**Background**

Our robotics laboratory studies how a machine can touch and wipe a person without harm. We need an inflatable soft robot arm that stands on a table beside a seated person or a mannequin, holds a washcloth and wipes with it. Our own workshop will build it, two a year, and our own staff will look after it.

**Goals**

- Carry 0.5 kg at the gripper, anywhere in its range.
- Reach at least 650 mm from the shoulder axis to the middle of the gripper.
- Turn 80° to each side at the base. Move the upper arm from 30° below level to 40° above it. Bend the elbow upward, from 35° to 125° away from straight.
- Move at 60°/s at base and shoulder, and at 45°/s at the elbow.
- Hold a two-ply washcloth, 300 x 300 mm.
- Everything beyond the shoulder that can meet the person weighs less than 300 g, and the links give way under a hand.
- After a stop or a power cut the arm sinks no faster than 20°/s.
- A damaged arm can be exchanged without taking the shoulder apart.

**Constraints**

- Shoulder axis at least 300 mm above the table, to clear a lap or bedding.
- Whole machine under 12 kg, so that one person can carry it.
- The table has four M6 threads on a 250 mm circle.
- Supply: 24 V DC, 5 A (120 W), from a bench unit with its own stop button.
- The room has no compressed air line. Air comes from a hand pump.
- Dry indoor use at room temperature.

# The design

**What the payload asks of a bag of air**

I make the upper link 343 mm long and put the gripper's centre 399 mm beyond the elbow. At 30° of bend, the straightest working position, the reach is 717 mm. The payload then loads the shoulder with 0.5 x 9.81 x 0.717 = 3.5 N m. The arm and cloth, about 0.23 kg, add some 0.8 N m, so the shoulder needs 4.3 N m.

At the elbow the worst case is a level forearm: 0.5 x 9.81 x 0.399 = 2.0 N m, plus 0.3 for its own weight.

**Motors stay behind the shoulder**

A motor at the elbow is the simple layout. The gear motor I use weighs 0.87 kg, nearly three times the whole allowance beyond the shoulder. It would also add 0.87 x 9.81 x 0.343 = 2.9 N m there. So all four motors ride on the base and turret, and two cords bend the elbow.

**A fold instead of a hinge**

A pinned hinge would put hard parts in the crook and need an air joint across it. Instead the tube is pinched flat. Welds run in from both seams and form the axis, with a 100 mm throat left between them. Filled, the throat rounds out to a radius of about 32 mm and opens the elbow with pi x p x r³: 2.0 N m at 19 kPa and 2.5 at 24.5. The cords therefore only need to pull one way. The elbow chamber has its own pressure, and a hose takes it to a sensor that helps to tell the angle.

**How fat the links must be**

Links and gripper hold 35 kPa. At the cuff, payload and arm give about 4.0 N m. The cords, pulling 56 N at 23 mm above the axis, take off 1.3, which leaves 2.7. A tube of 47 mm radius wrinkles at (pi x r² x p - 56) x r/2 = 4.4 N m. At 35 mm radius it would wrinkle at 1.4, so 47 it is.

The hoop load is 0.035 x 47 = 1.65 N/mm. In plain 0.4 mm film that is 4.1 MPa, about twice what soft PVC bears for good. Thicker film would add weight. The outer skins are therefore PVC-coated polyester mesh, 0.4 mm thick, with a breaking load of 22 N/mm. The open mesh lets the PVC fuse through it at the welds. Neck, dividing walls and gripper linings carry less and stay plain PVC film.

Each skin is formed on a tool to its inflated shape and trimmed with a knife. At two arms a year simple tools are enough.

**Cords, drums and guides**

Each cord is 1 mm braided UHMWPE on a 30 mm drum circle. A current limit of 0.67 A holds the motor to about 0.72 N m, or 48 N a cord. The lever about the elbow is 77 mm at 30° of bend and 85 mm at 143°. With a third lost in the guides, the pair gives 2 x 48 x 0.077 x 2/3 = 4.9 N m at 30°. The need there is 2.3 for the load and 2.0 against the air.

On its way each cord takes one turn round a free idler on the shoulder axis. Raising the shoulder then frees a constant 0.4 mm of cord per degree, which the controller subtracts. The cord is too slippery for a crimp, so knots hold both ends. A loop knot that keeps about a third of the cord's 1 kN still has nearly seven times the pull.

**Gripping a cloth with the same air**

The gripper is a double-walled ring, 70 mm across and 124 mm long. Its lining closes on the cloth over a straight throat 52 mm long, with 0.035 x 2 x pi x 10.6 x 52 = 120 N in all. Even at a friction of 0.2 that holds 24 N, against a payload of 5 N. Two tapes tie the ring to the forearm, so that the payload cannot peel the joint.

**Holding a soft tube at the shoulder**

A turned PVC cuff surrounds the link. The foam inside it is squeezed by about a third when the link fills, and lets go when it empties. Flanged stainless shafts carry the cuff in two 6000 ball bearings, and an Oldham coupling joins one shaft to the motor. That motor gives 5 N m rated and 6.5 peak.

A pin in each upright runs in a groove of the cuff and ends the travel both ways. At peak torque one pin may take 6.5 / 0.029 = 224 N, 20 mm out from the upright. That is 365 MPa in a 5 mm pin before any impact, so the pins are hardened.

**A cage that gives height and hides the base motor**

The table's 250 mm bolt circle leads to 300 mm discs. Six posts, 168 mm long, lift the deck, and the 152 mm base motor hangs between them. With the yoke this puts the shoulder 357 mm above the table.

A four-point thin-section bearing takes weight and tilt together. Turning the loaded turret, about 0.4 kg m², to 60°/s in a quarter of a second needs some 1.7 N m. The base uses the shoulder's type of motor to keep one spare.

Discs, braces and plates are laser-cut 6061 aluminium, drilled and tapped afterwards. Posts and uprights are sawn bar, and round parts are turned. None of these needs tooling.

**Leads, hose and stopping**

The turret turns less than half a turn each way, so slip rings are not needed. Leads and hose are clipped to turntable and base disc, with slack loops outside the cage.

At rated load the motors draw 2 x 1.5 + 2 x 0.67 = 4.3 A. The electronics add about 0.3 A and the relay coils at most 0.2, which makes 4.8 of the 5 A. Base and shoulder must not both run at their 2 A limit while the cords pull, as that makes 5.3 A.

Mechanical brakes would add weight. Instead, a relay shorts each motor when the stop loop opens. A suppressor takes the energy that braking motors return, as the bench supply cannot.

**Building it and changing an arm**

The arm's halves are made up open, so that an electrode can back every lap. Pinch and side seams are closed last, and each chamber is tested under water. Only then are the strips welded round the side seams, as they would hide a leak. Yoke and tendon stand are screwed to the turntable from below. Deck, bearing and base motor follow, and the base disc with the board closes the cage. Two slots in the deck give access to the screws under the turntable.

The empty arm is drawn through the cuff, its hose is pushed into a union, and the cords are tied. To change it, let the air out, release the hose, cut the cords and pull it out. The next arm gets new cords.

**Check against the brief**

- Payload 0.5 kg: shoulder met, 4.3 of 5 N m. Elbow bending is to be tested: the motors can give 4.9 N m for the 4.3 needed, but the throat's thrust bears hardly more than the pull for those 4.3. Opening is to be tested: with the shoulder high and the forearm leaning back, the load folds the elbow with up to 2.3 N m and only air resists. I estimate 2.5 to 3.8 N m. A 90 mm throat could give as little as 1.8, which is 0.5 short; if 100 mm fails too, the throat must be wider. At 24.5 kPa the neck's plain film carries 0.0245 x 32 / 0.4 = 2.0 MPa, about all that soft PVC bears for good, so its creep is to be tested too, and the neck needs the skins' mesh unless it passes.
- Reach: met, 717 mm for 650.
- Base and shoulder travel: met, 90° each way for 80°, and 35.5° below to 45° above level for 30° and 40°.
- Elbow travel: the cords allow 30° to 143°. To be tested, because the links press on each other beyond about 86° and the mesh must wrinkle there. Should the cords not reach 125°, the links must taper more slimly to the elbow.
- Speed: met. Base and shoulder motors turn at 30 rpm, or 180°/s for the 60 asked. At 90 rpm the drums wind pi x 30 x 1.5 = 141 mm/s, and a shoulder rising at full speed takes 60 x 0.4 = 24 of it. At the elbow's longest lever, 142 mm, the other 117 give 0.82 rad/s, or 47°/s. A 24 mm drum circle would give only about 36°/s there.
- Washcloth: met by the sum above.
- Mass beyond the shoulder: about 200 g without the cloth, an estimate to be weighed. The links yield: the upper one begins to wrinkle at the cuff under 4.4 / 0.306 = 14 N at the elbow, and folds at no more than about twice that. But the brass fill valves are hard spots. Soft silicone hoods of about 2 g each therefore cover the three on forearm and gripper.
- Sinking: about 15°/s estimated, to be tested. Above 20 the shoulder motor needs a higher gear ratio.
- Arm exchange: met, as only union and cords are undone.
- Shoulder height: met, 357 mm for 300.
- Whole mass: about 11 kg, to be weighed.
- Table fixing, 24 V supply and hand pump: met, within the current rule above, by four 6.6 mm holes on the 250 mm circle and a hand bulb with a 0.4 bar relief valve.
- Dry indoor use: met, as the open cage needs no seals there. For room temperature, the neck's creep test must cover the room's warmest.

Three margins are thin, and all stay open. The side welds must bear 4 N/mm in peel, only 2.4 times their load. A burst seam would drop the load on the person, so a 7 mm strip of the skins' coated mesh is folded round the edge of each one and welded on from outside, to hold both load and air if the seam peels. This has to be tested before release, and it adds about 5 g. At the least bend the throat's thrust of 61 N barely covers the cords' 56 N; if it folds, the tendon eyes must stand higher, for a longer lever. At the lower stop the film clears the turntable's rim by 1 mm, and by less once the skin has stretched. The cuff's grooves must therefore end nearer the 30° asked for, which gives about 4 mm a degree.

design.py (build123d, millimetres) builds the pieces and their assembly, and ends with product, the parts list, where each made piece names the folder of its shop programs. Its other words: bodies: what moves as one, the first standing still; joins: how the copies of a body hold; joints: a tree, each at 0 in the pose drawn; stops: copies that meet at the end of a range; couples: gears, screws, belts and cables; cables: drawn only; order: each copy with the way it comes from, and how far; show: about six seconds of the product at work; flexes: a piece that bends as the hinge; in_place: wound, tied or threaded where it sits; yearly: how many are made in a year; spec: the ratings, loads, sizes and flows of such a product; drives: what moves each axis; tools: tool points with their payload. Part 1 of 3:

FILE: design.py
"""Inflatable soft robot arm: two air-filled film links on a turntable, the elbow bent by two tendons."""

import functools
import math

from build123d import *


# ---- Pose and axes ----
DROOP = 35.5  # upper link below level
BEND = 85  # elbow from straight
UPPER_L = 343  # shoulder axis to elbow
FORE_L = 362  # elbow to the end of the forearm's seam
YAW_RANGE = 90  # to each side
DROOP_MOST, LIFT_MOST = DROOP, 45  # the lower stop keeps the film 1 mm off the turntable's rim
BEND_LEAST, BEND_MOST = 30, 143

# ---- Cage ----
FOOT_D, FOOT_H, FOOT_R = 20, 3, 130
DISC_D, DISC_T, DISC_GAP, RIM_R = 300, 6, 2, 1.5
POST_W, POST_T, POST_L, POST_EDGE = 45, 8, 168, 1
POST_R, POST_N, POST_ANGLE = 123, 6, 43  # to the middle of the bar
POST_PITCH = 28  # between the two screws of an end
FIXING_PCD, FIXING_D, FIXING_ANGLE = 250, 6.6, 28  # four M6 to the table
ACCESS_W, ACCESS_FROM, ACCESS_TO = 12, 83, 125  # each screw under the turntable can be turned over one of two slots in the deck
POST_Z = FOOT_H + DISC_T
DECK_Z = POST_Z + POST_L
TABLE_Z = DECK_Z + DISC_T + DISC_GAP
YOKE_Z = TABLE_Z + DISC_T

# ---- Gear motor, one size for all axes ----
MOTOR_D, GEAR_L, BAND_RING_D, BAND_RING_L, CAN_L, BELL_L = 48, 44, 52, 3, 73, 14
ENCODER_D, ENCODER_L, ENCODER_W, ENCODER_REACH = 40, 18, 28, 31
MOTOR_PILOT_D, MOTOR_PILOT_H, MOTOR_PCD, MOTOR_TAP = 22, 3, 36, 10
SHAFT_D, SHAFT_L, SHAFT_SUNK, PLANET_CARRIER_D, PLANET_CARRIER_T = 10, 25, 8, 28, 4
KEY_B, KEY_L, SHORT_KEY_L, KEY_SEAT, KEY_CLEAR, KEY_Z = 3, 16, 12, 3.2, 6.4, 14  # DIN 6885 A 3 x 3
POWER_PLUG, SIGNAL_PLUG, PLUG_SUNK = (10, 12, 10), (12, 14, 6), 4  # length, width, height
CAN_END = GEAR_L + BAND_RING_L + CAN_L
POWER_Z = -CAN_END - BELL_L / 2
SIGNAL_Z = -CAN_END - BELL_L - ENCODER_L / 2

# ---- Base joint ----
RACE_D, RACE_OD, RACE_B, RACE_BALL, RACE_BALLS = 100, 116, 8, 4, 49  # four-point thin-section bearing
RACE_CLEAR_D, RACE_LIP_D = 112, 104  # shoulders that touch one ring only
CARRIER_D, CARRIER_BODY_D, CARRIER_H, CARRIER_FLANGE, CARRIER_PCD = 142, 122, 17, 7, 131
CARRIER_FLOOR, CARRIER_BOSS_D, CARRIER_BOSS_H, CARRIER_POCKET_D, CARRIER_POCKET_H = 4, 64, 16, 54, 11
HUB_LIP, HUB_H, HUB_RECESS_D, HUB_RECESS_H, HUB_PCD = 2.7, 18.5, 70, 11.5, 85
HUB_PILOT_D, HUB_PILOT_H, HUB_SCREW_SEAT = 20, 7, 4.3
STOP_W, STOP_DEEP, STOP_SWEEP = 6, 3.5, 95  # groove for the stop pin, degrees to each side
DOWEL_D, DOWEL_L, STOP_PIN_L, DOWEL_IN = 5, 12, 18, 7
BASE_MOTOR_ANGLE = 200
CLAMP_GAP = 0.2  # carrier and hub stay this far off their discs, so that the screws clamp the bearing's rings
CARRIER_Z = DECK_Z - CLAMP_GAP - CARRIER_H
RACE_SEAT = RACE_B - CLAMP_GAP
HUB_Z = TABLE_Z - CLAMP_GAP - HUB_H

# ---- Yoke ----
AXIS_H = 166
UPRIGHT_W, UPRIGHT_T, UPRIGHT_Y, UPRIGHT_PITCH = 60, 10, 81, 40
BEARING_OD, BEARING_B, BEARING_RING_D, BEARING_CLEAR_D = 26, 8, 15.1, 22  # ball bearing 6000
GUSSET_L, GUSSET_H, GUSSET_TOP, GUSSET_TOE, WEB_L = 44, 45, 11, 13, 32
GUSSET_SCREW_Z, WEB_SCREW_Z, GUSSET_FOOT_SCREW = 15, 32, 26
COUPLING_D, COUPLING_L, COUPLING_HUB, COUPLING_Z = 30, 30, 11, 27.5  # Oldham coupling
TONGUE_W, TONGUE_H, COUPLING_FLOAT, COUPLING_DISC_BORE = 8, 3.5, 0.1, 14
KEEPER_L, KEEPER_IN, KEEPER_R = 30, 7.5, 29  # a hardened pin in each upright stops the shoulder and keeps the cord on its idler
SHOULDER_Z = YOKE_Z + AXIS_H
MOTOR_UPRIGHT_Y = UPRIGHT_Y + UPRIGHT_T + WEB_L

# ---- Cuff, shafts and idlers ----
CUFF_D, CUFF_BORE, CUFF_L, CUFF_SEAT = 126, 103, 74, 60
KEEPER_FLOOR, KEEPER_LAG = 53, 0.9  # the pins' grooves: floor, and degrees by which their end centres fall short
RING_D, RING_BORE, RING_T, RING_PCD, RING_NOTCH, RING_NOTCH_R = 124, 100, 2, 115, 5, 53
LINER_T, LINER_ARC, WINDOW_ARC = 6, 178, 18  # drawn free; the filled link squeezes the foam 30%, which holds it with about 300 N
PORT_X, PORT_CLEAR_D = 9, 14  # fill stem behind the axis, sensor hose before it
FLANGE_D, FLANGE_T, FLANGE_PCD, SPIGOT_D, SPIGOT_L, JOURNAL_D = 38, 4, 27, 12, 4, 14
CLIP_D, CLIP_T, CLIP_SLOT = 9.6, 1, 1.1  # DIN 471 10 x 1
STUB_L, DRIVE_L, DRIVE_KEY_Z = 28.5, 42, 34
IDLER_D, IDLER_ROOT_D, IDLER_W, IDLER_GROOVE, IDLER_FLARE, IDLER_PLAY = 52, 45, 11.4, 3.5, 15, 0.3
CLIP_Z = UPRIGHT_Y + UPRIGHT_T / 2 - CUFF_SEAT
JOURNAL_END = CLIP_Z - BEARING_B

# ---- Tendon drive ----
CORD_D, CORD_Y, WRAP_PITCH = 1, 69, 1.4  # braided UHMWPE, 1 kN
SLEEVE_L, SLEEVE_WALL, SLEEVE_BACK = 8, 0.7, 22  # lies between the loop's knot and the stopper knot on its tail
# The cord is too slippery for a crimp, so figure-eight knots hold both its ends; sleeve and ferrule are the seats of the stopper knots
KNOT_L, LOOP_KNOT_L = 6, 9  # in one leg, and in both legs of the loop
KNOT_HALF = [(0, 0, 0), (0.5, 0, 0.7), (-0.5, 1, 2.3), (0, 1.4, 4.2), (0.5, 0, 5.3), (0, -1.4, 4.8), (-0.5, -1, 3.7)]  # the cord's way to a knot's middle: through, across, along
DRUM_TURNS, DRUM_PITCH = 6.5, 1.2  # over four turns stay on the drum when the elbow is straight, and relieve its knot
DRUM_D, DRUM_FLANGE_D, DRUM_H, DRUM_FLANGE, DRUM_SCREW_Z, DRUM_LIFT = 29, 36, 21, 2.5, 13, 1
CORD_HOLE_D, CORD_HOLE_R, FERRULE_D, FERRULE_L = 1.5, 15.6, 3.5, 9
TENDON_X, TENDON_PLATE_W, STAND_H = 120, 52, 173
LEG_Y, LEG_T = 20, 10
LEG_OUTLINE = [(75, 0), (99, 0), (124, 130), (124, STAND_H), (98, STAND_H), (93, 88)]
LEG_FOOT_SCREWS, LEG_TOP_SCREWS = (83, 94), (105, 118)
DRUM_R = (DRUM_D + CORD_D) / 2
IDLER_R = (IDLER_ROOT_D + CORD_D) / 2
TENDON_Y = CORD_Y - DRUM_R
PLATE_Z = YOKE_Z + STAND_H

# The outer skins of links and gripper have an open polyester mesh in the film (1100 dtex, 9 x 9 an inch, 1100 N/50 mm), warp along the tube, which carries the air's load
# The PVC is fused through the mesh and welds to itself on both faces. Neck, dividing walls and the gripper's lining are plain film.
# Links and gripper hold 0.35 bar. With the payload at full reach the root bears 2.7 N m, and wrinkles at 4.4.
# All chambers are filled with a hand bulb that has a gauge and a 0.4 bar relief valve.
FILM, LINK_R, SEAM_W, LIP_L = 0.4, 47, 3.6, 6
STRIP_IN = 1  # the strips round the side seams begin this far out from the link's inside
FLAT_W, ELBOW_W, SHUT = 60, 66, 0.8  # half widths at a flat-welded end and at the elbow; half height just before a weld
THROAT_W, THROAT_H, THROAT_RAMP = 100, 2, 20
NECK_L, NECK_R, NECK_LAP = 8, 3.2, 4
# Rows: distance, half width, half height
TAIL_ROWS = [(-65, FLAT_W, SHUT), (-57, 57, 15), (-50, 52, 31), (-42, 48, 43), (-32, LINK_R, LINK_R)]
ELBOW_ROWS = [(NECK_L, ELBOW_W, THROAT_H + 0.4), (14, 65, 13), (22, 63, 23), (31, 60, 32), (42, 56, 39), (60, 51, 45), (95, LINK_R, LINK_R)]
TIP_ROWS = [(270, LINK_R, LINK_R), (305, 49, 44), (327, 53, 36), (343, 57, 23), (FORE_L - LIP_L, FLAT_W, SHUT)]
PUCKER_H, PUCKER_L = 1.2, 24  # the seams ripple where a link tapers
UPPER_PUCKERS, FORE_PUCKERS = [(224, 320)], [(23, 119), (239, 335)]
UPPER_ROWS = TAIL_ROWS + [(UPPER_L - x, w, h) for x, w, h in reversed(ELBOW_ROWS)]
FORE_ROWS = ELBOW_ROWS + TIP_ROWS
UPPER_BAND_X, FORE_BAND_X, BAND_W, BAND_T, BAND_ARC = 208, 174, 20, 0.5, 178
BAND_R = LINK_R + FILM
GUIDE_ANGLE, ANCHOR_ANGLE = 35, 50  # from the crown
EYE_R, EYE_D, EYE_BOSS_D, EYE_FOOT_W, EYE_FOOT_T, EYE_L, EYE_BELL = 52, 2.5, 8, 16, 1.6, 8, 2
WALL_SKIRT, WALL_DOME, WALL_DRAFT = 8, 16, 1.5  # dividing walls
PORT_D, PORT_BORE, PORT_FLANGE_D, PORT_FLANGE_T, PORT_COLLAR_D, PORT_COLLAR_H, PORT_SPIGOT = 6, 4, 12, 1, 8, 3, 2
PORT_L, GRIPPER_PORT_L, ROOT_PORT_L = 8, 30, 50
ELBOW_PORT_X, FORE_PORT_X, FORE_PORT_ANGLE = 46, 250, 70  # the forearm's own port is on the far side
VALVE_D, VALVE_L, VALVE_BARB, BARB_D, BARB_ROOT_D = 8, 21, 6, 4.8, 4.4  # the barb stretches its stem 10 to 20%
VALVE_HOOD_D, VALVE_HOOD_T = 12, 3  # outside, and thickness over the valve's end

# ---- Ring gripper and cloth ----
GRIPPER_X, GRIPPER_R, GRIPPER_RIM_R, GRIPPER_THROAT_R = 399, 35, 28, 11
GRIPPER_HALF, GRIPPER_LIP, GRIPPER_BARREL, GRIPPER_THROAT = 62, 4, 42, 26
GRIPPER_TAB, GRIPPER_SEAM = 6.5, 3
GRIPPER_PORT_Y, GRIPPER_PORT_ANGLE = 30, 34
STAY_W, STAY_LAP, STAY_BEND = 24, 10, 2  # a tape on each side ties the ring to the forearm; the payload pulls it with 8 N
STAY_Z, STAY_X, STAY_ANGLE = 22, 341, 47  # its height, and where it lies on the forearm and on the ring
HOOD_OUTLINE = [(-82, -16), (-68, -32), (-49, -39), (-28, -28), (-6, -21), (9, -15), (7, 8), (12, 27), (12, 39), (-3, 41), (-28, 31), (-56, 9)]
HOOD_ROWS = [(40, 0.64, -22, 13), (5, 0.86, -29, 4), (-30, 0.97, -33, 1), (-62, 1, -34, 1), (-80, 0.9, -35, -2), (-90, 0.6, -36, -5)]  # y, size, middle
FLAP_ROWS = [(-150, -54, 72, 8, 3), (-125, -48, 73, 20, 5), (-80, -30, 74, 28, 6), (-35, -16, 74, 26, 7), (0, -3, 74, 18, 8), (15, 0, 73, 8, 4)]  # z, middle, half sizes
TONGUE_ROWS = [(-181, -31, -80, 10, 3), (-174, -32, -80, 19, 5), (-158, -32, -80, 23, 6), (-120, -30, -80, 26, 7), (-80, -29, -80, 28, 7), (-45, -26, -79, 32, 8), (-15, -25, -77, 29, 6)]

# ---- Electrics ----
BOARD_X, BOARD_Y, BOARD_W, BOARD_L, BOARD_T, BOARD_CORNER = 64, -6, 80, 136, 1.6, 3
BOARD_HOLE_D, BOARD_INSET, BOARD_MIDDLE, BOARD_BESIDE_USB = 3.2, 4.5, 4, -4
STANDOFF_M = 3  # thread, major diameter
STANDOFF_L = 12  # length
STANDOFF_AF = 5.5  # width across flats
STANDOFF_DEPTH = STANDOFF_L / 2  # threaded right through
BRACKET_ANGLE, BRACKET_R, BRACKET_W, BRACKET_H, BRACKET_FOOT, BRACKET_T, BRACKET_BEND = 73, 122, 40, 42, 22, 2, 2
BRACKET_SCREW_X, BRACKET_PITCH, SOCKET_Z, SOCKET_HOLE = -15, 32, 26, 20.2  # GX20 panel socket
SOCKET_RING = 6  # pins on the circle
SOCKET_MID = 1  # pin in the middle
SOCKET_PC = 11  # pins' circle
SOCKET_PIND = 1.5  # pin diameter
SOCKET_THREAD = 20  # thread, pitch 1 mm
SOCKET_FRONT = 13  # from the panel's back to the front end
SOCKET_FLANGE = 24  # flange diameter
SOCKET_FT = 2.5  # flange thickness
SOCKET_REAR = 20  # diameter behind the flange
SOCKET_BACK = 8.5  # from the panel's back to the insert's end
SOCKET_CUP = 5  # length of the solder cups
SOCKET_L = 26.5  # length overall
SOCKET_INSIDE = 17  # bore for the plug
SOCKET_NUT = 23  # nut across flats
SOCKET_NUTT = 2  # nut thickness
BOARD_Z = POST_Z + STANDOFF_L
CHANNEL_Y = {"near tendon": -51, "shoulder": -29, "far tendon": -7, "base": 15}  # a row of the board for each motor
MOTOR_HEADER_X, ENCODER_HEADER_X, HEADER_H = 34, -10, 10
SUPPLY_HEADER, LINK_HEADER = (12, 61), (-4, 62)
SENSOR_AT, NOZZLE_REACH, NOZZLE_H, NOZZLE_L = (-22, 50), 15.75, 4, 5  # the sensor's pins; its nozzle lies level and looks over the board's edge
TIE_BUNDLE, SMALL_BUNDLE, WIRE_D, SIGNAL_D = 9, 5, 2.2, 2.4  # no lead fits into the gap under the turntable
CLAMP_W, CLAMP_T, CLAMP_BEND, CLAMP_HOLE, CLAMP_LEG, CLAMP_END, CLAMP_OPEN = 10, 1.2, 1, 4.4, 8, 5, 0.2  # nylon P-clips
BASE_CLAMP, TENDON_CLAMP, SHOULDER_CLAMP, UNION_CLAMP = (10, 132, 13, 90), (8, 135, -12, 90), (5, 138, 108, 180), (10, 31, 40, -130)  # size, radius, angle, turn
UNION_D, UNION_L = 10, 32  # push-in union, at which the arm's hose comes off; clipped down, it keeps any pull off the film

# ---- Screws: pitch, clearance hole, countersink ----
PITCH = {3: 0.5, 4: 0.7, 5: 0.8}
CLEAR = {3: 3.4, 4: 4.5, 5: 5.5}
SINK = {3: 6.72, 4: 8.96, 5: 11.2}  # ISO 10642
LEAD = 0.5  # lead-in chamfer
TIGHT = 0.02  # interference of a press fit
UP = (Align.CENTER, Align.CENTER, Align.MIN)
DOWN = (Align.CENTER, Align.CENTER, Align.MAX)


def polar(r, angle, across=0):
    a = math.radians(angle)
    return r * math.cos(a) - across * math.sin(a), r * math.sin(a) + across * math.cos(a)


def circle_of(pcd, count, start=45):
    return [polar(pcd / 2, start + 360 * k / count) for k in range(count)]


POST_ANGLES = [POST_ANGLE + 360 * k / POST_N for k in range(POST_N)]
POST_HOLES = [polar(POST_R, a, s * POST_PITCH / 2) for a in POST_ANGLES for s in (-1, 1)]
FIXING_HOLES = circle_of(FIXING_PCD, 4, FIXING_ANGLE)
BOARD_HOLES = [(s * (BOARD_W / 2 - BOARD_INSET), y) for s in (-1, 1) for y in (BOARD_MIDDLE, BOARD_L / 2 - BOARD_INSET)]
BOARD_HOLES += [(x, BOARD_INSET - BOARD_L / 2) for x in (BOARD_BESIDE_USB, BOARD_W / 2 - BOARD_INSET)]
STANDOFF_HOLES = [(BOARD_X + x, BOARD_Y + y) for x, y in BOARD_HOLES]
BRACKET_HOLES = [polar(BRACKET_R + BRACKET_SCREW_X, BRACKET_ANGLE, s * BRACKET_PITCH / 2) for s in (-1, 1)]
CARRIER_HOLES = circle_of(CARRIER_PCD, 6, POST_ANGLE + 30)
HUB_HOLES = circle_of(HUB_PCD, 4)
MOTOR_HOLES = circle_of(MOTOR_PCD, 4)
BASE_MOTOR_HOLES = circle_of(MOTOR_PCD, 4, BASE_MOTOR_ANGLE + 45)
FLANGE_HOLES = circle_of(FLANGE_PCD, 4)
RING_HOLES = circle_of(RING_PCD, 4, 0)
UPRIGHT_YS = (-UPRIGHT_Y, UPRIGHT_Y, MOTOR_UPRIGHT_Y)
DOWEL_HOLES = [(0, y) for y in UPRIGHT_YS[:2]]  # the motor's upright has none, and slides off with its motor
UPRIGHT_HOLES = [(s * UPRIGHT_PITCH / 2, y) for y in UPRIGHT_YS for s in (-1, 1)]
ACCESS_ANGLES = [a + 30 for a in POST_ANGLES[::3]]
KEEPER_ARC = [polar(KEEPER_R, a - 90) for a in (KEEPER_LAG - LIFT_MOST, 0, DROOP_MOST - KEEPER_LAG)]
BRACE_HOLES = [(0, -UPRIGHT_Y - UPRIGHT_T / 2 - GUSSET_FOOT_SCREW), (0, UPRIGHT_Y + UPRIGHT_T / 2 + WEB_L * 2 / 3)]
LEG_FOOT_HOLES = [(x, s * LEG_Y) for s in (-1, 1) for x in LEG_FOOT_SCREWS]
LEG_TOP_HOLES = [(x - TENDON_X, s * LEG_Y) for s in (-1, 1) for x in LEG_TOP_SCREWS]
TENDON_MOTOR_HOLES = [(x, y + s * TENDON_Y) for s in (-1, 1) for x, y in MOTOR_HOLES]
# Tapped holes in edges: mouth, direction, thread, depth
POST_TAPS = [((0, s * POST_PITCH / 2, z), (0, 0, way), 4, 12) for z, way in ((0, 1), (POST_L, -1)) for s in (-1, 1)]
UPRIGHT_TAPS = [((s * UPRIGHT_PITCH / 2, -AXIS_H, 0), (0, 1, 0), 5, 16) for s in (-1, 1)]
GUSSET_TAPS = [((0, GUSSET_SCREW_Z, 0), (1, 0, 0), 4, 12), ((GUSSET_FOOT_SCREW, 0, 0), (0, 1, 0), 4, 12)]
WEB_TAPS = [((0, GUSSET_SCREW_Z, 0), (1, 0, 0), 4, 12), ((WEB_L, WEB_SCREW_Z, 0), (-1, 0, 0), 4, 12), ((WEB_L * 2 / 3, 0, 0), (0, 1, 0), 4, 12)]
LEG_TAPS = [((x, 0, 0), (0, 1, 0), 4, 12) for x in LEG_FOOT_SCREWS] + [((x, STAND_H, 0), (0, -1, 0), 4, 12) for x in LEG_TOP_SCREWS]
CUFF_TAPS = [((s * CUFF_L / 2, y, z), (-s, 0, 0), 3, 8) for s in (-1, 1) for y, z in RING_HOLES]


def facing(at, normal, x_dir=None):
    """A place whose z points along normal."""
    return Plane(origin=at, z_dir=normal, x_dir=x_dir).location


def clamp_place(clamp, z=0):
    _, r, angle, turn = clamp
    return Rot(0, 0, angle) * Pos(r, 0, z) * Rot(0, 0, turn)


def clamp_screw(clamp):
    return tuple((clamp_place(clamp) * Pos(clamp[0] / 2 + CLAMP_LEG, 0)).position)[:2]


BASE_CLAMP_HOLES, TURRET_CLAMP_HOLES = [clamp_screw(BASE_CLAMP)], [clamp_screw(clamp) for clamp in (TENDON_CLAMP, SHOULDER_CLAMP, UNION_CLAMP)]


def on_top(points, z):
    return [Pos(x, y, z) for x, y in points]


def from_below(points, z=0):
    return [Pos(x, y, z) * Rot(180, 0, 0) for x, y in points]


def countersink(places, m, depth):
    with Locations(*places):
        Cylinder(CLEAR[m] / 2, depth, align=DOWN, mode=Mode.SUBTRACT)
        Cone(CLEAR[m] / 2, SINK[m] / 2, (SINK[m] - CLEAR[m]) / 2, align=DOWN, mode=Mode.SUBTRACT)


def bore(places, d, depth, lead=0):
    with Locations(*places):
        Cylinder(d / 2, depth, align=DOWN, mode=Mode.SUBTRACT)
        if lead:
            Cone(d / 2, d / 2 + lead, lead, align=DOWN, mode=Mode.SUBTRACT)


def tap_blind(taps):
    """Blind threads, the core drilled three pitches deeper."""
    for at, along, m, depth in taps:
        mouth = [facing(at, -Vector(along))]
        bore(mouth, m, depth)
        bore(mouth, m - PITCH[m], depth + 3 * PITCH[m])


def keyed_bore(top, depth):
    """Bore 10 H7 with a DIN 6885 keyway toward +x."""
    bore([Pos(0, 0, top)], SHAFT_D, depth, LEAD)
    bore(from_below([(0, 0)], top - depth), SHAFT_D, depth, LEAD)
    with Locations((0, 0, top)):
        Box(KEY_CLEAR, KEY_B, depth, align=(Align.MIN, Align.CENTER, Align.MAX), mode=Mode.SUBTRACT)


def turned(profile):
    """Half section (radius, height), to be revolved about z."""
    with BuildSketch(Plane.XZ) as section:
        Polygon(*profile, align=None)
    return section.sketch


# ======== Cage and base joint ========
def make_base_disc():
    with BuildPart() as disc:
        Cylinder(DISC_D / 2, DISC_T, align=UP)
        chamfer(disc.edges().filter_by(GeomType.CIRCLE), LEAD)
        countersink(from_below(POST_HOLES), 4, DISC_T)
        countersink(from_below(STANDOFF_HOLES), 3, DISC_T)
        bore(on_top(FIXING_HOLES, DISC_T), FIXING_D, DISC_T)
        bore(on_top(BRACKET_HOLES, DISC_T), 3, DISC_T)
        bore(on_top(BASE_CLAMP_HOLES, DISC_T), 4, DISC_T)
    return disc.part


def make_post():
    with BuildPart() as post:
        Box(POST_T, POST_W, POST_L, align=UP)
        fillet(post.edges().filter_by(Axis.Z), POST_EDGE)
        tap_blind(POST_TAPS)
    return post.part


def make_deck():
    with BuildPart() as deck:
        Cylinder(DISC_D / 2, DISC_T, align=UP)
        chamfer(deck.edges().filter_by(GeomType.CIRCLE), LEAD)
        bore([Pos(0, 0, DISC_T)], RACE_CLEAR_D, DISC_T)
        countersink(on_top(POST_HOLES, DISC_T), 4, DISC_T)
        bore(on_top(CARRIER_HOLES, DISC_T), 4, DISC_T)
        with BuildSketch(Plane.XY.offset(DISC_T)):  # the stop pin's groove
            SlotArc(Edge.make_three_point_arc(*[polar(UPRIGHT_Y, -90 + s * STOP_SWEEP) for s in (-1, 0, 1)]), STOP_W)
        extrude(amount=-STOP_DEEP, mode=Mode.SUBTRACT)
        with BuildSketch():
            with PolarLocations((ACCESS_FROM + ACCESS_TO) / 2, len(ACCESS_ANGLES), ACCESS_ANGLES[0]):
                SlotCenterToCenter(ACCESS_TO - ACCESS_FROM, ACCESS_W)
        extrude(amount=DISC_T, mode=Mode.SUBTRACT)
    return deck.part


def make_bearing_carrier():
    """Seats the bearing's outer ring against the deck; the base motor hangs in its middle."""
    seat, under = CARRIER_H - RACE_SEAT, CARRIER_H - CARRIER_FLANGE
    with BuildPart() as carrier:
        revolve(turned([(MOTOR_PILOT_D / 2, CARRIER_POCKET_H), (CARRIER_POCKET_D / 2, CARRIER_POCKET_H), (CARRIER_POCKET_D / 2, LEAD), (CARRIER_POCKET_D / 2 + LEAD, 0),
                        (CARRIER_BODY_D / 2 - LEAD, 0), (CARRIER_BODY_D / 2, LEAD), (CARRIER_BODY_D / 2, under), (CARRIER_D / 2, under), (CARRIER_D / 2, CARRIER_H),
                        (RACE_OD / 2 + LEAD, CARRIER_H), (RACE_OD / 2, CARRIER_H - LEAD), (RACE_OD / 2, seat), (RACE_CLEAR_D / 2, seat), (RACE_CLEAR_D / 2, CARRIER_FLOOR),
                        (CARRIER_BOSS_D / 2, CARRIER_FLOOR), (CARRIER_BOSS_D / 2, CARRIER_BOSS_H), (MOTOR_PILOT_D / 2, CARRIER_BOSS_H)]), Axis.Z)
        bore(on_top(CARRIER_HOLES, CARRIER_H), CLEAR[4], CARRIER_FLANGE)
        countersink(on_top(BASE_MOTOR_HOLES, CARRIER_BOSS_H), 4, CARRIER_BOSS_H - CARRIER_POCKET_H)
    return carrier.part


HUB_PROFILE = [(RACE_LIP_D / 2, 0), (RACE_LIP_D / 2, HUB_LIP), (RACE_D / 2, HUB_LIP), (RACE_D / 2, HUB_H - LEAD), (RACE_D / 2 - LEAD, HUB_H), (HUB_PILOT_D / 2 - 0.02, HUB_H),
               (HUB_PILOT_D / 2 - 0.02, HUB_H + HUB_PILOT_H - LEAD), (HUB_PILOT_D / 2 - LEAD, HUB_H + HUB_PILOT_H)]


def make_base_hub():
    with BuildPart() as hub:
        revolve(turned([(0, 0), *HUB_PROFILE, (0, HUB_H + HUB_PILOT_H)]), Axis.Z)
        bore(from_below([(0, 0)]), HUB_RECESS_D, HUB_RECESS_H, LEAD)
        keyed_bore(HUB_H + HUB_PILOT_H, HUB_H + HUB_PILOT_H - HUB_RECESS_H)
        bore(from_below(HUB_HOLES), CLEAR[4], HUB_H)
        bore(from_below(HUB_HOLES), 8, HUB_SCREW_SEAT)
    return hub.part


SPACER_BORE, SPACER_H = RACE_D + 0.1, TABLE_Z - DECK_Z


def make_bearing_spacer():
    with BuildPart() as spacer:
        Cylinder(RACE_LIP_D / 2, SPACER_H, align=UP)
        bore([Pos(0, 0, SPACER_H), Rot(180, 0, 0)], SPACER_BORE, SPACER_H, 0.3)
    return spacer.part


def make_turntable():
    with BuildPart() as table:
        Cylinder(DISC_D / 2, DISC_T, align=UP)
        fillet(table.edges().group_by(Axis.Z)[-1], RIM_R)  # the leads pass over it
        chamfer(table.edges().group_by(Axis.Z)[0], LEAD)
        bore(from_below([(0, 0)]), HUB_PILOT_D, DISC_T, LEAD)
        bore(from_below(HUB_HOLES + TURRET_CLAMP_HOLES), 4, DISC_T)
        bore(from_below(DOWEL_HOLES), DOWEL_D - TIGHT, DISC_T)
        countersink(from_below(UPRIGHT_HOLES), 5, DISC_T)
        countersink(from_below(BRACE_HOLES + LEG_FOOT_HOLES), 4, DISC_T)
    return table.part


# ======== Yoke ========
def upright_blank():
    """Flat bar with a round top; the shoulder axis is z, the outer face looks to +z."""
    with BuildPart() as blank:
        with BuildSketch():
            Rectangle(UPRIGHT_W, AXIS_H, align=(Align.CENTER, Align.MAX))
            Circle(UPRIGHT_W / 2)
        extrude(amount=UPRIGHT_T / 2, both=True)
        tap_blind(UPRIGHT_TAPS)
    return blank.part


def make_upright():
    with BuildPart() as upright:
        add(upright_blank())
        bore([Pos(0, 0, UPRIGHT_T / 2)], BEARING_OD - TIGHT, BEARING_B, LEAD)  # N7
        bore([Pos(0, 0, UPRIGHT_T / 2)], BEARING_CLEAR_D, UPRIGHT_T)
        countersink(from_below([(0, GUSSET_SCREW_Z - AXIS_H)], -UPRIGHT_T / 2), 4, UPRIGHT_T)
        bore([facing((0, -AXIS_H, 0), (0, -1, 0))], DOWEL_D, DOWEL_IN + 3)
        bore(from_below([(0, -KEEPER_R)], -UPRIGHT_T / 2), DOWEL_D - TIGHT, KEEPER_IN + 0.5, 0.3)
        bore(from_below([(0, -KEEPER_R)], -UPRIGHT_T / 2), DOWEL_D - 0.2, KEEPER_IN + 1)
    return upright.part


def make_motor_upright():
    with BuildPart() as upright:
        add(upright_blank())
        bore([Pos(0, 0, UPRIGHT_T / 2)], MOTOR_PILOT_D, UPRIGHT_T, LEAD)
        countersink(from_below(MOTOR_HOLES, -UPRIGHT_T / 2), 4, UPRIGHT_T)
        countersink(on_top([(0, WEB_SCREW_Z - AXIS_H)], UPRIGHT_T / 2), 4, UPRIGHT_T)
    return upright.part


GUSSET_OUTLINE = [(0, 0), (GUSSET_L, 0), (GUSSET_L, GUSSET_TOE), (GUSSET_TOP, GUSSET_H), (0, GUSSET_H)]
WEB_OUTLINE = [(0, 0), (WEB_L, 0), (WEB_L, GUSSET_H), (0, GUSSET_H)]


def brace(outline, thickness, taps):
    with BuildPart() as plate:
        with BuildSketch():
            Polygon(*outline, align=None)
        extrude(amount=thickness / 2, both=True)
        tap_blind(taps)
    return plate.part


def make_gusset():
    return brace(GUSSET_OUTLINE, UPRIGHT_T, GUSSET_TAPS)


def make_web():
    return brace(WEB_OUTLINE, UPRIGHT_T, WEB_TAPS)


# ======== Cuff ========
SEAT_D, LINER_R, WINDOW_L = FLANGE_D + 1, CUFF_BORE / 2 - LINER_T, 2 * PORT_X + PORT_CLEAR_D


def make_cuff():
    """The link runs along x; the shafts sit on two spot faces on y."""
    with BuildPart() as cuff:
        with BuildSketch(Plane.YZ):
            Circle(CUFF_D / 2)
            Circle(CUFF_BORE / 2, mode=Mode.SUBTRACT)
        extrude(amount=CUFF_L / 2, both=True)
        chamfer(cuff.edges().filter_by(GeomType.CIRCLE), LEAD)
        for s in (-1, 1):
            bore([facing((0, s * CUFF_D / 2, 0), (0, s, 0))], SEAT_D, CUFF_D / 2 - CUFF_SEAT)
            bore([facing((0, s * CUFF_SEAT, 0), (0, s, 0))], SPIGOT_D, SPIGOT_L + 1, LEAD)
            bore([facing((x, s * CUFF_SEAT, z), (0, s, 0)) for x, z in FLANGE_HOLES], 4, 12)
            bore([facing((s * PORT_X, 0, -CUFF_D / 2), (0, 0, -1))], PORT_CLEAR_D, 14)
            with BuildSketch(Plane.XZ.offset(s * KEEPER_FLOOR)):
                SlotArc(Edge.make_three_point_arc(*KEEPER_ARC), STOP_W)
            extrude(amount=s * (CUFF_D / 2 - KEEPER_FLOOR), mode=Mode.SUBTRACT)
        tap_blind(CUFF_TAPS)
    return cuff.part


def make_cuff_ring():
    """Its bore is fully rounded, and stands 2.6 off the film."""
    with BuildPart() as ring:
        with BuildSketch(Plane.XZ):
            with Locations((RING_BORE / 2 + RING_T / 2, RING_T / 2)):
                Circle(RING_T / 2)
                Rectangle((RING_D - RING_BORE - RING_T) / 2, RING_T, align=(Align.MIN, Align.CENTER))
        revolve(axis=Axis.Z)
        with BuildSketch():
            Rectangle(2 * RING_NOTCH_R, RING_NOTCH)  # the link's seams lie in these notches and keep it from turning
            with Locations(*RING_HOLES):
                Circle(CLEAR[3] / 2)
        extrude(amount=RING_T, mode=Mode.SUBTRACT)
    return ring.part


def strap(radius, thickness, width, arc):
    """A strip bent round the x axis, its middle on top."""
    with BuildPart() as strip:
        with BuildSketch(Plane.XY.rotated((90 - arc / 2, 0, 0))):
            with Locations((0, radius + thickness / 2)):
                Rectangle(width, thickness)
        revolve(axis=Axis.X, revolution_arc=arc)
    return strip.part


def make_cuff_liner():
    """Lines half of the cuff from end to end; in the lower one the window lets the stem and the hose through."""
    with BuildPart() as liner:
        add(strap(LINER_R, LINER_T, CUFF_L, LINER_ARC))
        add(strap(LINER_R - 1, LINER_T + 2, WINDOW_L, WINDOW_ARC), mode=Mode.SUBTRACT)
    return liner.part


def shaft_profile(length):
    """From the free end back to the flange's rim."""
    r, journal = SHAFT_D / 2, JOURNAL_D / 2 - 0.04
    return [(r - LEAD, length), (r, length - LEAD), (r, JOURNAL_END), (journal - LEAD, JOURNAL_END), (journal, JOURNAL_END - LEAD), (journal, FLANGE_T), (FLANGE_D / 2, FLANGE_T)]


SPIGOT_PROFILE = [(SPIGOT_D / 2 - LEAD, -SPIGOT_L), (SPIGOT_D / 2 - 0.02, LEAD - SPIGOT_L), (SPIGOT_D / 2 - 0.02, 0), (FLANGE_D / 2, 0)]


def flanged_shaft(length):
    with BuildPart() as shaft:
        revolve(turned([(0, -SPIGOT_L), *SPIGOT_PROFILE, *reversed(shaft_profile(length)), (0, length)]), Axis.Z)
        with BuildSketch(Plane.XY.offset(CLIP_Z)):
            Circle(SHAFT_D)
            Circle(CLIP_D / 2, mode=Mode.SUBTRACT)
        extrude(amount=CLIP_SLOT, mode=Mode.SUBTRACT)
        countersink(on_top(FLANGE_HOLES, FLANGE_T), 4, FLANGE_T)
    return shaft.part


def make_stub_shaft():
    return flanged_shaft(STUB_L)


def make_drive_shaft():
    with BuildPart() as shaft:
        add(flanged_shaft(DRIVE_L))
        with BuildSketch(Plane.YZ.offset(KEY_SEAT)):
            with Locations((0, DRIVE_KEY_Z)):
                SlotOverall(SHORT_KEY_L, KEY_B, rotation=90)
        extrude(amount=KEY_B, mode=Mode.SUBTRACT)
    return shaft.part


IDLER_GROOVE_Z = CORD_Y - CUFF_SEAT - FLANGE_T - IDLER_PLAY
IDLER_MOUTH = IDLER_GROOVE + (IDLER_D - IDLER_ROOT_D) * math.tan(math.radians(IDLER_FLARE))


def make_idler():
    """Carries a tendon round the shoulder axis; the flared flank clears the cord, which leaves 11 degrees inboard."""
    groove = [(d / 2, IDLER_GROOVE_Z + s * w / 2) for s, d, w in ((-1, IDLER_D, IDLER_MOUTH), (-1, IDLER_ROOT_D, IDLER_GROOVE), (1, IDLER_ROOT_D, IDLER_GROOVE), (1, IDLER_D, IDLER_MOUTH))]
    with BuildPart() as idler:
        revolve(turned([(0, 0), (IDLER_D / 2, 0), *groove, (IDLER_D / 2, IDLER_W), (0, IDLER_W)]), Axis.Z)
        bore([Pos(0, 0, IDLER_W), Rot(180, 0, 0)], JOURNAL_D, IDLER_W, LEAD)
    return idler.part


# ======== Tendon drive ========
def make_stand_leg():
    return brace(LEG_OUTLINE, LEG_T, LEG_TAPS)


def make_tendon_plate():
    with BuildPart() as plate:
        with BuildSketch():
            SlotCenterToCenter(2 * TENDON_Y, TENDON_PLATE_W, rotation=90)
        extrude(amount=DISC_T)
        bore(from_below([(0, -TENDON_Y), (0, TENDON_Y)]), MOTOR_PILOT_D, DISC_T, LEAD)
        countersink(on_top(TENDON_MOTOR_HOLES + LEG_TOP_HOLES, DISC_T), 4, DISC_T)
    return plate.part


def make_drum():
    with BuildPart() as drum:
        Cylinder(DRUM_FLANGE_D / 2, DRUM_H, align=UP)
        with BuildSketch(Plane.XY.offset(DRUM_FLANGE)):
            Circle(DRUM_FLANGE_D)
            Circle(DRUM_D / 2, mode=Mode.SUBTRACT)
        extrude(amount=DRUM_H - 2 * DRUM_FLANGE, mode=Mode.SUBTRACT)
        keyed_bore(DRUM_H, DRUM_H)
        bore([facing((DRUM_D / 2, 0, DRUM_SCREW_Z), (1, 0, 0))], 4, DRUM_D / 2)
        bore([Pos(-CORD_HOLE_R, 0, DRUM_H)], CORD_HOLE_D, DRUM_FLANGE)
    return drum.part


# ======== Film arm ========
def row_at(rows, x):
    """Half width and half height at x, on curves through the rows that never overshoot them."""
    k = min(max(sum(r[0] <= x for r in rows) - 1, 0), len(rows) - 2)
    step = rows[k + 1][0] - rows[k][0]
    t, sizes = (x - rows[k][0]) / step, []
    for i in (1, 2):
        rates = [(b[i] - a[i]) / (b[0] - a[0]) for a, b in zip(rows, rows[1:])]
        slopes = [rates[0], *(2 * p * q / (p + q) if p * q > 0 else 0 for p, q in zip(rates, rates[1:])), rates[-1]]
        sizes.append((1 + 2 * t) * (1 - t) ** 2 * rows[k][i] + t * (1 - t) ** 2 * step * slopes[k] + t * t * (3 - 2 * t) * rows[k + 1][i] + t * t * (t - 1) * step * slopes[k + 1])
    return sizes


def slope_at(rows, x):
    a, b = max(x - 0.5, rows[0][0]), min(x + 0.5, rows[-1][0])
    return (row_at(rows, b)[1] - row_at(rows, a)[1]) / (b - a)


def pucker_at(puckers, x):
    """How far the edge of the +y seam is lifted at x; the other seam's dips as far."""
    return sum(PUCKER_H * math.sin(2 * math.pi * (x - a) / PUCKER_L) for a, b in puckers if a < x < b)


def stations(rows, puckers, count=72):
    """Places at even steps along the crown, closer where the link tapers or its seams ripple."""
    fine = [rows[0][0] + (rows[-1][0] - rows[0][0]) * k / 4000 for k in range(4001)]
    crown, run = [(x, row_at(rows, x)[1]) for x in fine], [0]
    for a, b in zip(crown, crown[1:]):
        run.append(run[-1] + math.dist(a, b) * (1.7 if pucker_at(puckers, a[0]) or a[1] < LINK_R else 1))
    return [fine[min(range(len(run)), key=lambda i: abs(run[i] - run[-1] * k / count))] for k in range(count + 1)]


def arch(w, h, out=0, slope=0):
    """Half an ellipse from seam to seam, or the face that lies so far outside it."""
    points = []
    for k in range(13):
        c, s = math.cos(math.pi * k / 12), math.sin(math.pi * k / 12)
        size = math.hypot(h * c, w * s)
        far = out * math.hypot(1, slope * s * s)
        points.append((w * c + far * h * c / size, max(h * s + far * w * s / size, out)))
    return Edge.make_spline([Vector(*p) for p in points], parameters=list(range(13)))


def film_section(w, h, slope, lift):
    """One layer of film across the link: an arch with a seam on each side."""
    with BuildSketch() as section:
        with BuildLine():
            add([arch(w, h), arch(w, h, FILM, slope)])
            for s in (-1, 1):
                Polyline((s * w, 0), (s * (w + SEAM_W), s * lift), (s * (w + SEAM_W), s * lift + FILM), (s * (w + FILM), FILM))
        make_face()
    return section.sketch


def pinch_line(edge=ELBOW_W + SEAM_W):
    """Across the pinch: flat where it is welded, raised over the throat."""
    half = [(THROAT_W / 2 - THROAT_RAMP, THROAT_H), (THROAT_W / 2, 0), (edge, 0)]
    return [(-y, z) for y, z in reversed(half)] + half


def pinch_section(layer=0):
    """One ply of the pinch, so many plies out from its middle."""
    with BuildSketch() as section:
        Polygon(*[(y, z + layer * FILM) for y, z in pinch_line()], *[(y, z + (layer + 1) * FILM) for y, z in reversed(pinch_line())], align=None)
    return section.sketch


def step_section(w, h, slope, under):
    """Where a taper ends and the film steps down to its lip, whose underside is given."""
    with BuildSketch() as section:
        with BuildLine():
            add(arch(w, h, FILM, slope))
            Polyline((-w - FILM, FILM), (-w - SEAM_W, FILM), *under, (w + SEAM_W, FILM), (w + FILM, FILM))
        make_face()
    return section.sketch


def skin(rows, puckers):
    """The upper half of a link along x. A shut end runs out in a flat welded lip, the other in a lip with the throat."""
    sections = [Plane.YZ.offset(x) * film_section(*row_at(rows, x), slope_at(rows, x), pucker_at(puckers, x)) for x in stations(rows, puckers)]
    edge = FLAT_W + SEAM_W
    ends = {FLAT_W: ([(-edge, 0), (edge, 0)], Rectangle(2 * edge, FILM, align=(Align.CENTER, Align.MIN)), LIP_L - FILM), ELBOW_W: (pinch_line(), pinch_section(), NECK_LAP)}
    with BuildPart() as half:
        loft(sections)
        for (x, w, h), way in ((rows[0], -1), (rows[-1], 1)):
            under, lip, length = ends[w]
            extrude(Plane.YZ.offset(x) * step_section(w, h, slope_at(rows, x), under), amount=FILM, dir=(way, 0, 0))
            extrude(Plane.YZ.offset(x + way * FILM) * lip, amount=length, dir=(way, 0, 0))
    return half.part


def port_place(rows, x, angle=0):
    """On the outside of a skin, square to it, so many degrees round from its crown."""
    return Rot(angle, 0, 0) * Pos(x, 0, row_at(rows, x)[1]) * Rot(0, -math.degrees(math.atan(slope_at(rows, x))), 0) * Pos(0, 0, FILM)


UPPER_PORTS = [port_place(UPPER_ROWS, -PORT_X), port_place(UPPER_ROWS, PORT_X)]
FORE_PORTS = [port_place(FORE_ROWS, ELBOW_PORT_X), port_place(FORE_ROWS, FORE_PORT_X, -FORE_PORT_ANGLE)]
WALL_PORT = Pos(0, 0, WALL_SKIRT + WALL_DOME)
GRIPPER_PORT = Pos(0, GRIPPER_PORT_Y, 0) * Rot(0, GRIPPER_PORT_ANGLE - 90, 0) * Pos(0, 0, GRIPPER_R + FILM)


def pierced(film, ports):
    with BuildPart() as part:
        add(film)
        with Locations(*ports):
            Cylinder(PORT_D / 2, 4, mode=Mode.SUBTRACT)
    return part.part


@functools.cache
def make_upper_link_top():
    return skin(UPPER_ROWS, UPPER_PUCKERS)


def make_upper_link_bottom():
    return pierced(make_upper_link_top(), UPPER_PORTS)


@functools.cache
def make_forearm_top():
    return skin(FORE_ROWS, FORE_PUCKERS)


def make_forearm_bottom():
    return pierced(make_forearm_top(), FORE_PORTS)


def strip_section(w, lift):
    """A strip of the skins' mesh, folded round the edge of the +y seam."""
    fold = [(STRIP_IN, 1), (SEAM_W, 1), (SEAM_W, -1), (STRIP_IN, -1), (STRIP_IN, -2), (SEAM_W + FILM, -2), (SEAM_W + FILM, 2), (STRIP_IN, 2)]
    with BuildSketch() as section:
        Polygon(*[(w + d, lift * (d - FILM) / (SEAM_W - FILM) + ply * FILM) for d, ply in fold], align=None)
    return section.sketch


def seam_strip(rows, puckers):
    sections = [Plane.YZ.offset(x) * strip_section(row_at(rows, x)[0], pucker_at(puckers, x)) for x in stations(rows, puckers)]
    with BuildPart() as strip:
        loft(sections)
    return strip.part


@functools.cache
def make_upper_seam_strip():
    return seam_strip(UPPER_ROWS, UPPER_PUCKERS)


@functools.cache
def make_forearm_seam_strip():
    return seam_strip(FORE_ROWS, FORE_PUCKERS)


NECK_LEG = NECK_L - FILM - NECK_R * math.tan(math.radians(BEND / 2))


def neck_ply(side):
    """A strip of film over the fold, which is about y and stands up. It is lapped on the outside of both links' lips, and joggled down between them."""
    with BuildPart() as ply:
        middle, lap = (facing((0, 0, NECK_R), (1, 0, 0), (0, side, 0)) * pinch_section(layer).face() for layer in (0, 1))
        revolve(Rot(0, -BEND / 2, 0) * middle, Axis.Y, BEND)
        for s in (-1, 1):
            leg = Rot(0, s * BEND / 2, 0)
            along = (leg * Pos(s, 0, 0)).position
            extrude(leg * middle, amount=NECK_LEG - NECK_LAP, dir=along)
            extrude(leg * lap, amount=NECK_LEG, dir=along)
        nearest = NECK_R + 2 * FILM if side > 0 else NECK_R - FILM - THROAT_H
        Box(2 * polar(NECK_LEG, BEND / 2, -nearest)[0], 4 * ELBOW_W, 4 * NECK_L, mode=Mode.INTERSECT)  # both ends are trimmed straight down
    return ply.part


def make_elbow_neck():
    return neck_ply(-1)


def make_elbow_neck_back():
    return neck_ply(1)


def wall_body(inset, below=0):
    top, lean = WALL_SKIRT + WALL_DOME - inset, math.tan(math.radians(WALL_DRAFT))
    with BuildPart() as body:
        with Locations((0, 0, -below)):
            Cone(LINK_R - inset + below * lean, LINK_R - inset - top * lean, below + top, align=UP)
        fillet(body.edges().group_by(Axis.Z)[-1], WALL_DOME - inset)
    return body.part


def make_forearm_wall():
    """Shuts the elbow chamber off from a link, and bulges toward it; its skirt is welded inside both skins."""
    with BuildPart() as wall:
        add(wall_body(0))
        add(wall_body(FILM, 1), mode=Mode.SUBTRACT)
    return wall.part


def make_upper_wall():
    return pierced(make_forearm_wall(), [WALL_PORT])


def make_tendon_band():
    return strap(BAND_R, BAND_T, BAND_W, BAND_ARC)


def eye_outline():
    """The eye's hole is the origin; its foot is hollowed to the band."""
    seat = BAND_R + BAND_T
    with BuildSketch() as outline:
        with Locations((0, -EYE_R)):
            Circle(seat + EYE_FOOT_T)
        Rectangle(EYE_FOOT_W, 2 * EYE_BOSS_D, mode=Mode.INTERSECT)
        Circle(EYE_BOSS_D / 2)
        Rectangle(EYE_BOSS_D, EYE_BOSS_D / 2, align=(Align.CENTER, Align.MAX))
        with Locations((0, -EYE_R)):
            Circle(seat, mode=Mode.SUBTRACT)
        fillet(outline.vertices().filter_by(lambda v: abs(abs(v.X) - EYE_BOSS_D / 2) < 0.01 and v.Y < -1), 1.6)
    return outline.sketch

def make_tendon_eye():
    with BuildPart() as eye:
        extrude(eye_outline(), amount=EYE_L / 2, both=True)
        Hole(EYE_D / 2)
        fillet(eye.edges().filter_by(GeomType.CIRCLE).filter_by(lambda edge: abs(edge.radius - EYE_D / 2) < 0.01), EYE_BELL)  # the cord slides over these rounded mouths
    return eye.part


def make_port_flange():
    with BuildPart() as flange:
        Cylinder(PORT_FLANGE_D / 2, PORT_FLANGE_T, align=UP)
        Cylinder(PORT_COLLAR_D / 2, PORT_COLLAR_H, align=UP)
        bore([Pos(0, 0, PORT_COLLAR_H)], PORT_D, PORT_COLLAR_H)
    return flange.part


def stem(length):
    """Soft tube through a flange and the film, which lies under z = 0."""
    with BuildPart() as tube:
        with BuildSketch(Plane.XY.offset(-PORT_SPIGOT)):
            Circle(PORT_D / 2)
            Circle(PORT_BORE / 2, mode=Mode.SUBTRACT)
        extrude(amount=PORT_SPIGOT + length)
    return tube.part


def make_short_stem():
    return stem(PORT_L)


def make_gripper_stem():
    return stem(GRIPPER_PORT_L)


def make_root_stem():
    return stem(ROOT_PORT_L)


def sleeve_line(radius, straight, rim):
    """Along the gripper (y) from rim to rim: a lip, an S curve, a straight middle."""
    lip = GRIPPER_HALF - GRIPPER_LIP
    with BuildLine() as line:
        Line((radius, -straight), (radius, straight))
        for s in (-1, 1):
            Spline((radius, s * straight), (rim, s * lip), tangents=((0, s), (0, s)))
            Line((rim, s * lip), (rim, s * GRIPPER_HALF))
    return line.edges()


def sleeve_room(radius, straight, rim):
    """What lies between that line and the gripper's axis."""
    with BuildSketch() as room:
        with BuildLine():
            add(sleeve_line(radius, straight, rim))
            Polyline((rim, -GRIPPER_HALF), (0, -GRIPPER_HALF), (0, GRIPPER_HALF), (rim, GRIPPER_HALF))
        make_face()
    return room.sketch


OUTER_WALL = (GRIPPER_R, GRIPPER_BARREL, GRIPPER_RIM_R)
INNER_WALL = (GRIPPER_THROAT_R - FILM, GRIPPER_THROAT, GRIPPER_RIM_R - FILM)
ABOUT_GRIPPER = Axis((0, 0, 0), (0, -1, 0))


def sleeve_half(radius, straight, rim):
    with BuildPart() as half:
        with BuildSketch():
            add(sleeve_room(radius + FILM, straight, rim + FILM))
            add(sleeve_room(radius, straight, rim), mode=Mode.SUBTRACT)
        revolve(axis=ABOUT_GRIPPER, revolution_arc=180)
    return half.part


LINING_SEAM = (GRIPPER_THROAT_R + GRIPPER_SEAM, GRIPPER_THROAT, GRIPPER_RIM_R + GRIPPER_SEAM)
TAB_ROOT = FORE_L - GRIPPER_X + 0.1


def both_sides(radius, straight, rim, more=0):
    """The room of a wall on both sides of the axis, so much wider."""
    room = sleeve_room(radius + more, straight, rim + more)
    return room + room.rotate(Axis.Z, 180)


@functools.cache
def make_gripper_top():
    """Half of the ring's outer wall. Its seams step over the lining's at the rims, and its tab steps over the forearm's lip; both are welded through."""
    room, cover, lining = both_sides(*OUTER_WALL, FILM / 2), both_sides(*LINING_SEAM, 2 * FILM), both_sides(*LINING_SEAM)
    across = (Align.MIN, Align.CENTER, Align.MIN)
    with BuildPart() as wall:
        with Locations((TAB_ROOT, 0, 0)):
            Box(GRIPPER_R + GRIPPER_SEAM - TAB_ROOT, 2 * GRIPPER_HALF, FILM, align=across)
            Box(FILM, 2 * GRIPPER_HALF, 2 * FILM, align=across)
        with Locations((-GRIPPER_R - GRIPPER_TAB, 0, FILM)):
            Box(GRIPPER_R + GRIPPER_TAB + TAB_ROOT, 2 * GRIPPER_HALF, FILM, align=across)
        extrude(cover, amount=2 * FILM, dir=(0, 0, 1))
        extrude(room, amount=2 * FILM, dir=(0, 0, 1), mode=Mode.SUBTRACT)
        add(sleeve_half(*OUTER_WALL))
        extrude(lining, amount=FILM, dir=(0, 0, 1), mode=Mode.SUBTRACT)
    return wall.part


def make_gripper_bottom():
    return pierced(make_gripper_top(), [GRIPPER_PORT])


def make_gripper_lining():
    """Half of the inner wall, which the air presses onto what the ring holds; its seams stand into the chamber, at full width from rim to rim."""
    seams, room = both_sides(*LINING_SEAM), both_sides(*INNER_WALL, FILM / 2)
    with BuildPart() as lining:
        extrude(seams, amount=FILM, dir=(0, 0, 1))
        extrude(room, amount=FILM, dir=(0, 0, 1), mode=Mode.SUBTRACT)
        add(sleeve_half(*INNER_WALL))
    return lining.part


# The stay's ends are tangent to the forearm's crown and to the ring
STAY_RISES = (math.degrees(math.atan(-slope_at(FORE_ROWS, STAY_X))), 90 - STAY_ANGLE)
STAY_FROM = STAY_X + (row_at(FORE_ROWS, STAY_X)[1] + FILM / polar(1, STAY_RISES[0])[0] - STAY_Z) / -slope_at(FORE_ROWS, STAY_X)
STAY_SPAN = GRIPPER_X - (GRIPPER_R + FILM - polar(STAY_Z, STAY_ANGLE)[1]) / polar(1, STAY_ANGLE)[0] - STAY_FROM


def make_gripper_stay():
    with BuildPart() as stay:
        with BuildSketch(Plane.XZ):
            with BuildLine():
                FilletPolyline(polar(STAY_LAP, 180 - STAY_RISES[0]), (0, 0), (STAY_SPAN, 0), Vector(STAY_SPAN, 0) + polar(STAY_LAP, STAY_RISES[1]), radius=STAY_BEND + BAND_T)
                offset(amount=BAND_T, side=Side.LEFT)
            make_face()
        extrude(amount=STAY_W / 2, both=True)
    return stay.part


# ======== Electrics ========
def make_socket_bracket():
    """The foot lies on z = 0 and points to -x; the panel's outer face is x = 0."""
    with BuildPart() as bracket:
        with BuildSketch(Plane.XZ) as side:
            Polygon((0, 0), (0, BRACKET_H), (-BRACKET_T, BRACKET_H), (-BRACKET_T, BRACKET_T), (-BRACKET_FOOT, BRACKET_T), (-BRACKET_FOOT, 0), align=None)
            fillet(side.vertices().sort_by_distance((0, 0, 0))[1], BRACKET_BEND)
            fillet(side.vertices().sort_by_distance((0, 0, 0))[0], BRACKET_BEND + BRACKET_T)
        extrude(amount=BRACKET_W / 2, both=True)
        bore([facing((0, 0, SOCKET_Z), (1, 0, 0))], SOCKET_HOLE, BRACKET_T)
        bore(on_top([(BRACKET_SCREW_X, s * BRACKET_PITCH / 2) for s in (-1, 1)], BRACKET_T), CLEAR[3], BRACKET_T)
    return bracket.part


def make_driver_board():
    with BuildPart() as board:
        with BuildSketch():
            RectangleRounded(BOARD_W, BOARD_L, BOARD_CORNER)
            with Locations(*BOARD_HOLES):
                Circle(BOARD_HOLE_D / 2, mode=Mode.SUBTRACT)
        extrude(amount=BOARD_T)
    return board.part


# ======== Bought parts ========
def hex_socket(top, flats, depth):
    with BuildPart() as socket:
        with BuildSketch(Plane.XY.offset(top)):
            RegularPolygon(flats / 2, 6, major_radius=False)
        extrude(amount=-depth)
    return socket.part


@functools.cache
def make_screw(standard, m, length):
    r, tip = m / 2, 0.12 * m
    head, top, flats = {
        "ISO4762": ([(r, 0), (0.75 * m + 0.5, 0), (0.75 * m + 0.5, 0.9 * m), (0.65 * m + 0.5, m)], m, {3: 2.5, 4: 3}.get(m)),
        "ISO10642": ([(r, r - SINK[m] / 2), (SINK[m] / 2, 0)], 0, {3: 2, 4: 2.5, 5: 3}[m]),
        "ISO7380": ([(r, 0), (0.95 * m, 0), (0.95 * m, 0.1 * m), (0.75 * m, 0.35 * m), (0.42 * m, 0.55 * m)], 0.55 * m, {3: 2, 4: 2.5}.get(m)),
        "ISO4026": ([(r, 0)], 0, r),
    }[standard]
    with BuildPart() as screw:
        revolve(turned([(0, -length), (r - tip, -length), (r, tip - length), *head, (0, top)]), Axis.Z)
        add(hex_socket(top, flats, 0.45 * m), mode=Mode.SUBTRACT)
    return screw.part


def make_dowel(length):
    with BuildPart() as pin:
        Cylinder(DOWEL_D / 2, length, align=UP)
        chamfer(pin.edges().filter_by(GeomType.CIRCLE), LEAD)
    return pin.part


def make_key(length):
    with BuildPart() as key:
        with BuildSketch():
            SlotOverall(length, KEY_B)
        extrude(amount=KEY_B)
        chamfer(key.edges().group_by(Axis.Z)[0] + key.edges().group_by(Axis.Z)[-1], 0.2)
    return key.part


def make_coupling():
    """A hub of the Oldham coupling; its tongue lies at 45 degrees to the keyway."""
    with BuildPart() as hub:
        Cylinder(COUPLING_D / 2, COUPLING_HUB, align=UP)
        chamfer(hub.edges().group_by(Axis.Z)[0], LEAD)
        with BuildSketch(Plane.XY.offset(COUPLING_HUB)):
            Circle(COUPLING_D / 2)
            Rectangle(2 * COUPLING_D, TONGUE_W, rotation=45, mode=Mode.INTERSECT)
        extrude(amount=TONGUE_H)
        keyed_bore(COUPLING_HUB + TONGUE_H, COUPLING_HUB + TONGUE_H)
        bore([facing((COUPLING_D / 2, 0, COUPLING_HUB / 2), (1, 0, 0))], 4, COUPLING_D / 2)
    return hub.part


def make_coupling_disc():
    half = COUPLING_L / 2 - COUPLING_HUB - COUPLING_FLOAT
    with BuildPart() as disc:
        Cylinder(COUPLING_D / 2, 2 * half)
        Hole(COUPLING_DISC_BORE / 2)
        for s in (-1, 1):
            with Locations((0, 0, s * half)):
                Box(2 * COUPLING_D, TONGUE_W + 2 * TIGHT, 2 * TONGUE_H, rotation=(0, 0, -s * 45), mode=Mode.SUBTRACT)
    return disc.part


def make_circlip():
    inner, lug, wide, gap = CLIP_D / 2, 3.3, 3, 2.4
    across = (gap + wide) / 2
    with BuildPart() as clip:
        with BuildSketch():
            with Locations((0, 0.36)):
                Circle(inner + 1.44)
            with Locations((-across, -0.6 * inner), (across, -0.6 * inner)):
                Rectangle(wide, inner + lug, align=(Align.CENTER, Align.MAX))
            Circle(inner + lug, mode=Mode.INTERSECT)
            Circle(inner, mode=Mode.SUBTRACT)
            Rectangle(gap, inner + 2 * lug, align=(Align.CENTER, Align.MAX), mode=Mode.SUBTRACT)
            with Locations((-across, -6), (across, -6)):
                Circle(0.75, mode=Mode.SUBTRACT)
        extrude(amount=CLIP_T)
    return clip.part


def plain_ring(inside, outside, width):
    with BuildPart() as ring:
        with BuildSketch():
            Circle(outside / 2)
            Circle(inside / 2, mode=Mode.SUBTRACT)
        extrude(amount=width)
        chamfer(ring.edges().filter_by(GeomType.CIRCLE), 0.3)
    return ring.part


def make_bearing_inner():
    return plain_ring(SHAFT_D, BEARING_RING_D, BEARING_B)


def make_bearing_outer():
    with BuildPart() as ring:
        add(plain_ring(BEARING_RING_D + 0.1, BEARING_OD, BEARING_B))
        bore([Pos(0, 0, BEARING_B), Rot(180, 0, 0)], BEARING_CLEAR_D, 0.3)  # the seals lie below the faces
    return ring.part


RACE_PITCH = (RACE_D + RACE_OD) / 2


def race_ring(inside, outside):
    with BuildPart() as ring:
        add(plain_ring(inside, outside, RACE_B))
        with Locations((0, 0, RACE_B / 2)):
            Torus(RACE_PITCH / 2, 0.52 * RACE_BALL, mode=Mode.SUBTRACT)
    return ring.part


def make_race_inner():
    return race_ring(RACE_D, RACE_PITCH - 0.6 * RACE_BALL)


def make_race_outer():
    return race_ring(RACE_PITCH + 0.6 * RACE_BALL, RACE_OD)
